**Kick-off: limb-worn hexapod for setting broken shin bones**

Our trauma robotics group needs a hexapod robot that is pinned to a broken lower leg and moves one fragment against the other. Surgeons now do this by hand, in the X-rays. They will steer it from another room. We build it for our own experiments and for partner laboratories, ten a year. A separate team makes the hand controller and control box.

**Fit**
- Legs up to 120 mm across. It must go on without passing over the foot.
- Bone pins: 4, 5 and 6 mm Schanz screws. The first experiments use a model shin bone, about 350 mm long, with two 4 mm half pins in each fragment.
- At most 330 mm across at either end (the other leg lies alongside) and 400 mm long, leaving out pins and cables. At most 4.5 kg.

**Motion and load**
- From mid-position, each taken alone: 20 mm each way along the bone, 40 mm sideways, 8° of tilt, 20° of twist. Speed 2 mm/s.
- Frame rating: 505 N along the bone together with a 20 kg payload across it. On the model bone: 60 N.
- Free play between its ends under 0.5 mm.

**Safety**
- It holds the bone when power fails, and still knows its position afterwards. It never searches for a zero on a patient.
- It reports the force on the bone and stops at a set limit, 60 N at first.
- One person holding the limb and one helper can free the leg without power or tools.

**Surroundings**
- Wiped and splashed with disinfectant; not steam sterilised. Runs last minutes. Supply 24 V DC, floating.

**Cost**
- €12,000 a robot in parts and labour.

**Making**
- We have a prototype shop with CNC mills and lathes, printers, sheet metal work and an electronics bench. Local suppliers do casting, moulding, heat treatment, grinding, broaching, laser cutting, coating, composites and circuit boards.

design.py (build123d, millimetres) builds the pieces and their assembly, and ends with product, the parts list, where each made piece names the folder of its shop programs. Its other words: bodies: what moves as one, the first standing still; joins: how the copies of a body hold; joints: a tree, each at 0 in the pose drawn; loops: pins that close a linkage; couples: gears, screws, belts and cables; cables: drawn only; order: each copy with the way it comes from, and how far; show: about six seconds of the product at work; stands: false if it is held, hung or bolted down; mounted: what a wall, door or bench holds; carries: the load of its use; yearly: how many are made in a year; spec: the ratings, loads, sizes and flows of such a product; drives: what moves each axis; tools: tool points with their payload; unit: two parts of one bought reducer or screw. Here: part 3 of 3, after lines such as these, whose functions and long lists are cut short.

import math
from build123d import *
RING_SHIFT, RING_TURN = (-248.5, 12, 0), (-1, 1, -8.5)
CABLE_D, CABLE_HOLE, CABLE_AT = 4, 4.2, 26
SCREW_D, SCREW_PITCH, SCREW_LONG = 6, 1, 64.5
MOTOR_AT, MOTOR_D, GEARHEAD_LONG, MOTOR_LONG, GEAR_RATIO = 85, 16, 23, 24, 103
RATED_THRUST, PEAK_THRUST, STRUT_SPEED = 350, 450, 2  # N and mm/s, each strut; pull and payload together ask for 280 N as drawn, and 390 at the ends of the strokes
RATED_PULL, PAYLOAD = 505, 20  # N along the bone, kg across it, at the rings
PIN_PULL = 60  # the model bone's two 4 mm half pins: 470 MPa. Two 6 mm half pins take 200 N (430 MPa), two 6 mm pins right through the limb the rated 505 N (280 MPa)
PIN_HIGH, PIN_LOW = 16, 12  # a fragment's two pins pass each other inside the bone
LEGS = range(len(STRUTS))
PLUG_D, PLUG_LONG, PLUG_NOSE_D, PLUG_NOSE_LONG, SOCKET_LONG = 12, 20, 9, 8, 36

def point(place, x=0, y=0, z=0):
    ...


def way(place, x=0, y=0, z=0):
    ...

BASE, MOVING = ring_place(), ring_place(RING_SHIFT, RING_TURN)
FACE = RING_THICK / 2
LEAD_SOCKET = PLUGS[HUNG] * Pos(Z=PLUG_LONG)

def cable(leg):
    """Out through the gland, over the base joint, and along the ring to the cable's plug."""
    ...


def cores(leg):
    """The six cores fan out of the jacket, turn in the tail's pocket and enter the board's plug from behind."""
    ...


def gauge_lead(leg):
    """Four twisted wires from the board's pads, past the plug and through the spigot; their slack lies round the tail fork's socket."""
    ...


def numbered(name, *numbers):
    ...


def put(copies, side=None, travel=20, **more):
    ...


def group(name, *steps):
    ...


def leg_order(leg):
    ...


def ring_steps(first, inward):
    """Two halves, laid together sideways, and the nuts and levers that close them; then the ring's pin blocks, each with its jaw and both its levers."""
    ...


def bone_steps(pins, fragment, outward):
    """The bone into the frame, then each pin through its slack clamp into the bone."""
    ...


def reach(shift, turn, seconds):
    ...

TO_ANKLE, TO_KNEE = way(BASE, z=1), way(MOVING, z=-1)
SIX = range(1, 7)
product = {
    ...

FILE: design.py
    "couples": [couple for n in SIX for couple in (
        *({"follows": f"screw {n}", "drive": f"strut {n}", "ratio": -360 / SCREW_PITCH, "between": [f"Lead screw-{n}", f"{nut}-{n}"]} for nut in ("Drive nut", "Backlash ring")),
        {"follows": f"motor {n}", "drive": f"screw {n}", "ratio": GEAR_RATIO, "between": [f"Motor rotor-{n}", f"Gearhead output-{n}"], "unit": True})],
    "drives": [{"joint": f"strut {n}", "by": [f"Motor case-{n}", f"Motor rotor-{n}"], "rated": RATED_THRUST, "peak": PEAK_THRUST, "speed": STRUT_SPEED} for n in SIX],
    "tools": [{"on": "Half ring-3", "at": MOVING.position, "payload_kg": PAYLOAD}],
    # Rails, from the fused and earthed control box: 24 V 6 A through a two-channel stop relay to six servo drives; 5 V 0.5 A for the encoders, ahead of the relay.
    # Both float (type BF, two means of patient protection), and so do the screens. An insulation monitor between rails and frame opens the relay at a first fault.
    # Motors 1 to 6: one drive each, on cores 1 and 6 of the strut's own screened cable (6 x 0.08 mm2, 1 A), header J1 (1 A) and terminals J2. As greased they take 0.25 A at the rated thrust.
    # Each drive's current limit is set against its strut's load cell, so that the strut stalls at the 450 N peak: 0.32 A as greased, never over 0.45 A.
    # Encoders 1 to 6: 5 V 50 mA on cores 2 and 5; RS-485 with a checksum on the twisted cores 3 and 4, to the same drive. All six struts halt if one reading is missed or lags.
    # Load cells 1 to 6: 5 V 5 mA and their signal on the gauge's lead, pads J3. The board reads the thrust to 1 N, corrects it for temperature, and sends it with the length every 5 ms.
    # The box sums the six thrusts into the force and moment on the bone. At the limit that is set for the pins (60 N at power-up), it runs only moves that ease the load.
    # It bars every pose in which the full load would put more than 350 N on a strut; the list of these poses is still to be worked out.
    # Each board counts its motor's turns from the inner stop, where it is zeroed once at assembly, twice over: by the angle sensor and by a 3 uA turn latch.
    # When the 5 V fail, latch and counter run on from C4 (260 uC) until the rotor has coasted out, and only then is the count stored (80 uC in all).
    # A strut whose two counts differ, or whose last count wasn't stored, halts all six until the length of its bare rod is measured and entered; it is never homed on the patient.
    # Stop button and hold-to-run switch: on the hand controller, wired to the stop relay. No brakes: the screws lock themselves.
    # Without power, the limb is held, the pin levers of one ring are turned back twice and their jaws swung aside; the traction lifts the pins out of the open vees.
    # To take the frame off, the other ring's pins are freed too; then the two strut levers and the four lap levers are turned out and the lap nuts drawn back, and the frame parts into two halves.
    "cables": [*(cable(leg) for leg in LEGS), *(core for leg in LEGS for core in cores(leg)), *(gauge_lead(leg) for leg in LEGS),
               {"d": CABLE_D, "finish": "black rubber", "through": [["base ring", point(LEAD_SOCKET, z=SOCKET_LONG), way(LEAD_SOCKET, z=1)], ["base ring", (115, 135, 14), (0.6, 0.6, -0.5)], ["base ring", (170, 150, CABLE_D / 2), (1, 0, 0)]]}],
    "order": [
        *(step for leg in LEGS for step in leg_order(leg)),
        group("moving ring", *ring_steps(2, TO_KNEE)),
        *ring_steps(0, TO_ANKLE),
        *(step for n in SIX for step in (put(f"@strut {n}", TO_ANKLE), put(f"Ring washer-{n}", -TO_ANKLE), put(f"Fork screw-{n}", -TO_ANKLE, 30))),
        put("@moving ring", -TO_KNEE, 40), *(step for n in range(7, 11) for step in (put(f"Ring washer-{n}", -TO_KNEE), put(f"Fork screw-{n}", -TO_KNEE, 30))),
        put(numbered("Lever washer", 9, 10), -TO_KNEE), put(numbered("Strut lever", 1, 2), -TO_KNEE, 30),
        put([*numbered("Tab tie", 1, 2, 3, 4), *numbered("Span tie", 1, 2, 3)], in_place="tied"),
        put(numbered("Cable plug", *SIX), (1, 0, 0)), put("Lead socket-1", way(LEAD_SOCKET, z=1)),
        *bone_steps((1, 2), "Knee fragment-1", -TO_ANKLE), *bone_steps((3, 4), "Ankle fragment-1", -TO_KNEE),
    ],
    "show": [
        reach((-259, 12, 2), RING_TURN, 0.8),  # pull the fragments apart
        reach((-255, -32, 12), (0, 0, 4), 1.3),  # shift sideways and swing
        reach((-254, 0, 34), (0, 5, 0), 1.2),  # lift and tilt
        reach((-254, 2, 10), (13, 0, 0), 1.1),  # twist
        reach((-258, 14, 3), (0, 3, -4), 1),  # line up
        reach((-247.5, 16, 1), (0, 3.5, -6.5), 0.8),  # close the gap
    ],
    "stands": False,
    "mounted": ["Half ring-1", "Half ring-2"],
    # The frame's rating, at its rings. What reaches a bone is set by its pins: the same blocks take the 5 and 6 mm pins of a limb, a through pin in two that stand opposite
    "carries": [{"on": ["Half ring-3", "Half ring-4"], "newtons": RATED_PULL, "way": TO_KNEE}],
    "spec": {"grams": 4100, "volts": 24,  # the mass is an estimate: 3.8 kg for the frame, 0.3 kg for the model bone, its pins and the plugs
             "loads": [{"on": "Ankle fragment-1", "newtons": PIN_PULL, "way": TO_KNEE, "at": point(MOVING, z=-FACE - (PIN_HIGH + PIN_LOW) / 2)}]},
}
